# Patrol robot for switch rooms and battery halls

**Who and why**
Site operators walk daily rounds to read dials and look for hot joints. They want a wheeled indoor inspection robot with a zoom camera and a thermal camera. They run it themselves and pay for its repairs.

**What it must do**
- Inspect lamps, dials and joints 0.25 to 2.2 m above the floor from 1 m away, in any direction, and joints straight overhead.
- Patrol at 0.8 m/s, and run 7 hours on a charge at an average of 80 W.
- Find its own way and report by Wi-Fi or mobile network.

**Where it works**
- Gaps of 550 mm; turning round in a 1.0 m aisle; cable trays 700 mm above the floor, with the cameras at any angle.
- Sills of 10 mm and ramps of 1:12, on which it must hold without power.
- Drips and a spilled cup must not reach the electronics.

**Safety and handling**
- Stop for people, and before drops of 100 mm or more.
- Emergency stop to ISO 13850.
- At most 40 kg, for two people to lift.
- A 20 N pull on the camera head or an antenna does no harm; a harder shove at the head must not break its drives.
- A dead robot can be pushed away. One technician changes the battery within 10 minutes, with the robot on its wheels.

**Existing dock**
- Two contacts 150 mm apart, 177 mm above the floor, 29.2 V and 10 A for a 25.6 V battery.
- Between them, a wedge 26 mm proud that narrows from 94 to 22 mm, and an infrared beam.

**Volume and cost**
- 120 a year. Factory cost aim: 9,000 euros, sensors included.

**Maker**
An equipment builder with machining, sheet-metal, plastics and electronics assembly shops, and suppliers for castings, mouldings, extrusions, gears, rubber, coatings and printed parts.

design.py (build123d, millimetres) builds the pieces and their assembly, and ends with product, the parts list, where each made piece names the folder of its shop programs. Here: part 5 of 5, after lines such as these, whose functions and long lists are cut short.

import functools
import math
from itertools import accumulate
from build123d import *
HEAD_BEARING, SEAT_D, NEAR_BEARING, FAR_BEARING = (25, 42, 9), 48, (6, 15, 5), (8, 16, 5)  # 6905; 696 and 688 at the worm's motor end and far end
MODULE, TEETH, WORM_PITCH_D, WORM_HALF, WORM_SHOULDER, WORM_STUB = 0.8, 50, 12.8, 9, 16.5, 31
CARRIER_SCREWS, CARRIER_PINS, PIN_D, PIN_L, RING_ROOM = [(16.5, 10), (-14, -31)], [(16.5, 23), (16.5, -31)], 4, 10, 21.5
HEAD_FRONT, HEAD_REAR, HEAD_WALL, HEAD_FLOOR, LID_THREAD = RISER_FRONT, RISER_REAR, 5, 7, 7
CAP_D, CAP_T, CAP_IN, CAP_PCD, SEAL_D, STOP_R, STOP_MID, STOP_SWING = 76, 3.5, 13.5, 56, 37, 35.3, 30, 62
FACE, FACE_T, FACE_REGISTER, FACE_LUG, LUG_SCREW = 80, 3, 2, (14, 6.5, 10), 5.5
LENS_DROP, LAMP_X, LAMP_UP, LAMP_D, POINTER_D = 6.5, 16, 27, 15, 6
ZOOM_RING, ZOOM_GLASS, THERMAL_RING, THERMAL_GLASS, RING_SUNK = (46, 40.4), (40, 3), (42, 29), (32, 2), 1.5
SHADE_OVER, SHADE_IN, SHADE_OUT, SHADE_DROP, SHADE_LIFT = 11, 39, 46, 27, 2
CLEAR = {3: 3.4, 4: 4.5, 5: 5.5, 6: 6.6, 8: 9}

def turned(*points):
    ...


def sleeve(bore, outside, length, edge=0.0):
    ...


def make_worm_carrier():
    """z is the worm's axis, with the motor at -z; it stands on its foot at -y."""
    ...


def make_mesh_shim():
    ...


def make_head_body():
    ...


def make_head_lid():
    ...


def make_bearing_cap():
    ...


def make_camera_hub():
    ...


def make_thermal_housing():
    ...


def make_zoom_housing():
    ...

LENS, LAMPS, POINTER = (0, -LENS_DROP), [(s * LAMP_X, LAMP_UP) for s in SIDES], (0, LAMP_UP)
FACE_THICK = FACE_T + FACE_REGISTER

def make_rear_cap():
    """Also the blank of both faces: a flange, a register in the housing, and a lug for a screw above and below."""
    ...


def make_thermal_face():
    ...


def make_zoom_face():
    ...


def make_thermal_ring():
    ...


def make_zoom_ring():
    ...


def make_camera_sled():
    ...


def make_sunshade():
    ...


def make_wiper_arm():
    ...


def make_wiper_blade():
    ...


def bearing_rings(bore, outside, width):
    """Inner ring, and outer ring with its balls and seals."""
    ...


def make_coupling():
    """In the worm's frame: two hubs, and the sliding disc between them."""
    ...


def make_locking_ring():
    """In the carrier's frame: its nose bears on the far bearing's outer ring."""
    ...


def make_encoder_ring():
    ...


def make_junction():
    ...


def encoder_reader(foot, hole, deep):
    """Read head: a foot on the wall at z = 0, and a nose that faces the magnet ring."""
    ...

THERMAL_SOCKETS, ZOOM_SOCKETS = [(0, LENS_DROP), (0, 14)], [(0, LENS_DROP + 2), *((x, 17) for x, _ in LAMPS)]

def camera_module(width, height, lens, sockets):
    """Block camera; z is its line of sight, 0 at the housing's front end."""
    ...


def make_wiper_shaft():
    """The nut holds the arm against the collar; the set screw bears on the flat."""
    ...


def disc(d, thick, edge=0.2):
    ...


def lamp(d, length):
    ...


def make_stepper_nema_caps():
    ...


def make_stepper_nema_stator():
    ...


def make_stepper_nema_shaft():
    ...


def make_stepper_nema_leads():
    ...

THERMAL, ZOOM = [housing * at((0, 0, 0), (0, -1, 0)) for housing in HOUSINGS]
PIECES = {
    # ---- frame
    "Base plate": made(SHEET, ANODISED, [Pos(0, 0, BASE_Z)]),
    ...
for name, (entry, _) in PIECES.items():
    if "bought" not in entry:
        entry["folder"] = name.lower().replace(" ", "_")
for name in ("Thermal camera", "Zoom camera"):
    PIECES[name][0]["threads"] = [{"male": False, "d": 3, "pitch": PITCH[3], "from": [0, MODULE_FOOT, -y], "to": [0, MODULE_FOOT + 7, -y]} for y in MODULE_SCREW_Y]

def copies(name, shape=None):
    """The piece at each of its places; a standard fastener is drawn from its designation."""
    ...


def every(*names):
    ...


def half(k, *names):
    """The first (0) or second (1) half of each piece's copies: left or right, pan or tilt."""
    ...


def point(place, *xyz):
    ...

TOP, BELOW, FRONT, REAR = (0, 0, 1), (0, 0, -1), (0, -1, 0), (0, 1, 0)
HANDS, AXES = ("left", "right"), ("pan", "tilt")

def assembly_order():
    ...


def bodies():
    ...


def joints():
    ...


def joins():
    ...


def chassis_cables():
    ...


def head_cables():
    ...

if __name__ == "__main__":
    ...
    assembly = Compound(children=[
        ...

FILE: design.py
        *copies("Worm coupling", make_coupling()),  # Worm coupling
        *copies("Coupling set screw, thread lock"),  # Coupling set screw, thread lock
        *copies("Worm carrier", make_worm_carrier()),  # Worm carrier
        *copies("Mesh shim", make_mesh_shim()),  # Mesh shim
        *copies("Worm carrier screw, thread lock"),  # Worm carrier screw, thread lock
        *copies("Carrier dowel", turned((0, 0), (PIN_D / 2, 0, 0.4), (PIN_D / 2, PIN_L, 0.4), (0, PIN_L))),  # Carrier dowel
        *copies("Mesh screw, thread lock"),  # Mesh screw, thread lock
        *copies("Worm bearing inner", bearing_rings(*FAR_BEARING)[0]),  # Worm bearing inner
        *copies("Worm bearing outer", bearing_rings(*FAR_BEARING)[1]),  # Worm bearing outer
        *copies("Small worm bearing inner", bearing_rings(*NEAR_BEARING)[0]),  # Small worm bearing inner
        *copies("Small worm bearing outer", bearing_rings(*NEAR_BEARING)[1]),  # Small worm bearing outer
        *copies("Locking ring, thread lock", make_locking_ring()),  # Locking ring, thread lock
        *copies("Stepper", make_stepper_nema_caps()),  # Stepper
        *copies("Stepper stator", make_stepper_nema_stator()),  # Stepper stator
        *copies("Stepper leads", make_stepper_nema_leads()),  # Stepper leads
        *copies("Stepper shaft", make_stepper_nema_shaft()),  # Stepper shaft
        *copies("Stepper screw, thread lock"),  # Stepper screw, thread lock
        *copies("Encoder ring", make_encoder_ring()),  # Encoder ring
        *copies("Ring set screw, thread lock"),  # Ring set screw, thread lock
        *copies("Pan encoder head", encoder_reader(0, CLEAR[3], 10)),  # Pan encoder head
        *copies("Tilt encoder head", encoder_reader(CAP_IN - HEAD_WALL + 2, 3, 9)),  # Tilt encoder head
        *copies("Pan encoder screw"),  # Pan encoder screw
        *copies("Tilt encoder screw"),  # Tilt encoder screw
        *copies("Head body", make_head_body()),  # Head body
        *copies("Neck screw, thread lock"),  # Neck screw, thread lock
        *copies("Head junction", make_junction()),  # Head junction
        *copies("Junction screw"),  # Junction screw
        *copies("Head lid", make_head_lid()),  # Head lid
        *copies("Lid screw"),  # Lid screw
        *copies("Bearing cap", make_bearing_cap()),  # Bearing cap
        *copies("Cap screw"),  # Cap screw
        *copies("Camera hub", make_camera_hub()),  # Camera hub
        *copies("Hub screw, thread lock"),  # Hub screw, thread lock
        *copies("Hub set screw, thread lock"),  # Hub set screw, thread lock
        *copies("Tilt stop screw, thread lock"),  # Tilt stop screw, thread lock
        *copies("Thermal housing", make_thermal_housing()),  # Thermal housing
        *copies("Zoom housing", make_zoom_housing()),  # Zoom housing
        *copies("Thermal face", make_thermal_face()),  # Thermal face
        *copies("Zoom face", make_zoom_face()),  # Zoom face
        *copies("Rear cap", make_rear_cap()),  # Rear cap
        *copies("Face screw"),  # Face screw
        *copies("Sunshade", make_sunshade()),  # Sunshade
        *copies("Shade spacer", turned(*sleeve(3.2, 12, SHADE_LIFT))),  # Shade spacer
        *copies("Shade screw"),  # Shade screw
        *copies("Camera sled", make_camera_sled()),  # Camera sled
        *copies("Thermal camera", camera_module(44, 48, 34, THERMAL_SOCKETS)),  # Thermal camera
        *copies("Zoom camera", camera_module(44, 52, 40, ZOOM_SOCKETS)),  # Zoom camera
        *copies("Camera screw"),  # Camera screw
        *copies("Thermal window", disc(*THERMAL_GLASS)),  # Thermal window
        *copies("Zoom window", disc(*ZOOM_GLASS)),  # Zoom window
        *copies("Thermal ring", make_thermal_ring()),  # Thermal ring
        *copies("Zoom ring", make_zoom_ring()),  # Zoom ring
        *copies("Fill lamp", lamp(LAMP_D, 16)),  # Fill lamp
        *copies("Light sensor", lamp(POINTER_D, 12)),  # Light sensor
        *copies("Wiper servo", turned((0, 0), (2.05, 0), (2.05, FACE_THICK), (4, FACE_THICK), (4, 0), (8, 0), (8, -30, 1), (0, -30))),  # Wiper servo
        *copies("Wiper servo shaft", make_wiper_shaft()),  # Wiper servo shaft
        *copies("Wiper arm", make_wiper_arm()),  # Wiper arm
        *copies("Wiper set screw, thread lock"),  # Wiper set screw, thread lock
        *copies("Wiper nut"),  # Wiper nut
        *copies("Wiper blade", make_wiper_blade()),  # Wiper blade
    ])
    product = {
        "name": "Wheeled indoor inspection robot",
        "yearly": 120,
        "pieces": {name: entry for name, (entry, _) in PIECES.items()},
        "bodies": bodies(),
        "joins": joins(),
        "joints": joints(),
        "stops": [{"joint": "castor beam", "at": end, "between": ["Castor beam-1", "Base plate-1"]} for end in (-4, 4)],
        "couples": [{"follows": f"{axis} worm", "drive": axis, "ratio": -TEETH, "between": half(k, "Worm", "Worm wheel")} for k, axis in enumerate(AXES)],
        "rolls": {"along": list(FRONT), "wheels": [[f"{hand} {wheel}", f"{tyre}-{k + 1}"] for k, hand in enumerate(HANDS) for wheel, tyre in (("wheel", "Tyre"), ("castor wheel", "Castor wheel"))]},
        "drives": [*[{"joint": f"{hand} wheel", "by": half(k, "Gear motor", "Gear motor shaft"), "rated": 4, "peak": 10, "speed": 720, "brake": True} for k, hand in enumerate(HANDS)],
                   *[{"joint": axis, "by": half(k, "Stepper", "Stepper shaft"), "rated": 2, "peak": 3, "speed": (60, 40)[k], "brake": False} for k, axis in enumerate(AXES)],  # the worms lock themselves
                   {"joint": "wiper", "by": every("Wiper servo", "Wiper servo shaft"), "rated": 0.1, "peak": 0.2, "speed": 180, "brake": False}],
        "tools": [{"on": "Zoom face-1", "at": point(ZOOM, *LENS, FACE_T), "payload_kg": 0}],  # it carries only its own sensors
        # Rails
        #   25.6 V (20 to 29.2), 30 A: battery (own protection board), 30 A fuse, main switch; 4 mm2 wire and XT60 plugs.
        #     Drives: contactor, motor driver (2 x 15 A, and an output for each brake), both gear motors (8 A each at peak torque); phases, brake, Hall sensors and encoder share one hybrid cable.
        #     Power board: 5 A fuse to the converter; 2 A fuse, through the safety relay, to both axis boards (steppers, 1.3 A a phase at most);
        #       2 A fuse to safety relay, contactor coil, brake release and light tape.
        #   Charging at 29.2 V: 10 A from the nose contacts or 5 A from the rear socket, each through an ideal diode, then a 15 A fuse to the battery, ahead of the main switch.
        #     So a flat or switched-off robot charges, the switch always stops it, and neither inlet is ever live from the battery.
        #     A divider ahead of each diode tells the computer of a charger; it doesn't drive while the rear socket is plugged.
        #   12 V, 6 A (4 A used): converter, then the distribution block's fuses: 3 A computer (which feeds the small sensors), 2 A slip ring (cameras and lamps),
        #     1 A router (which feeds the lidar), 1 A both sensor hubs (which feed floor sensors, sonars and dock receiver), 0.5 A fan.
        #   5 V, 1 A: a regulator on each axis board, for its controller, its ring encoder and the wiper servo, whose third lead brings the tilt board's pulses.
        # Signals: CAN to motor driver and sensor hubs; RS485 to battery, axis boards, sonars and air sensor; coax to the antennas;
        #   Ethernet from a port of its own to computer, lidar and each camera (8 of the slip ring's ways).
        # Protective stop: each hub's contact is wired to one inhibit input of the motor driver, past computer and safety relay. It ramps that direction down at 2 m/s2
        #   and leaves the other free, so the robot backs away by itself. The driver also stops if the computer is silent for 0.1 s, or a wheel stalls.
        #   Ahead, at 0.94 m/s, the stop takes 316 mm with 0.1 s of delay. Three floor sensors look 420 and 465 mm before the tyres, the outer two 65 mm outside their tracks,
        #     for a drop of 80 mm or a thing 35 mm high (a 1:12 ramp reads 56 and 30); both front sonars guard 450 mm. Under 0.1 m/s in the dock's beam only a drop stops it.
        #   Astern the driver allows 0.3 m/s, and the stop takes 53 mm. Two floor sensors look 180 mm behind the castors, outside the tyres' tracks; both rear sonars guard 150 mm.
        # Emergency stop: the button's two NC contacts open the safety relay. Only the reset button in the tail closes it again; the computer stays on, and reads its state.
        #   One instant contact cuts pan, tilt and wiper, whose worms lock themselves; the other starts the driver's ramp of 2 m/s2, which stops the robot in 0.5 s and 220 mm.
        #   The driver never shorts the phases, and brakes with 4 N m at most; the peak torque is for climbing sills.
        #   The brake release button in the tail is fed ahead of the contactor: while it is held, the driver passes that supply to both brakes, and the robot can be pushed.
        "cables": chassis_cables() + head_cables(),
        "order": assembly_order(),
        "show": [{"move": {"roll": 400}, "seconds": 1.5}, {"move": {"pan": 100, "tilt": 40}, "seconds": 1.5}, {"move": {"pan": -100, "tilt": -25}, "seconds": 2},
                 {"move": {"pan": 0, "tilt": 0, "wiper": 105}, "seconds": 1.2}, {"move": {"roll": 600, "wiper": 0}, "seconds": 1}],
        "spec": {"size": [486, 606, 559], "grams": 34000, "volts": 25.6, "watts": 80, "run_hours": 7},
    }
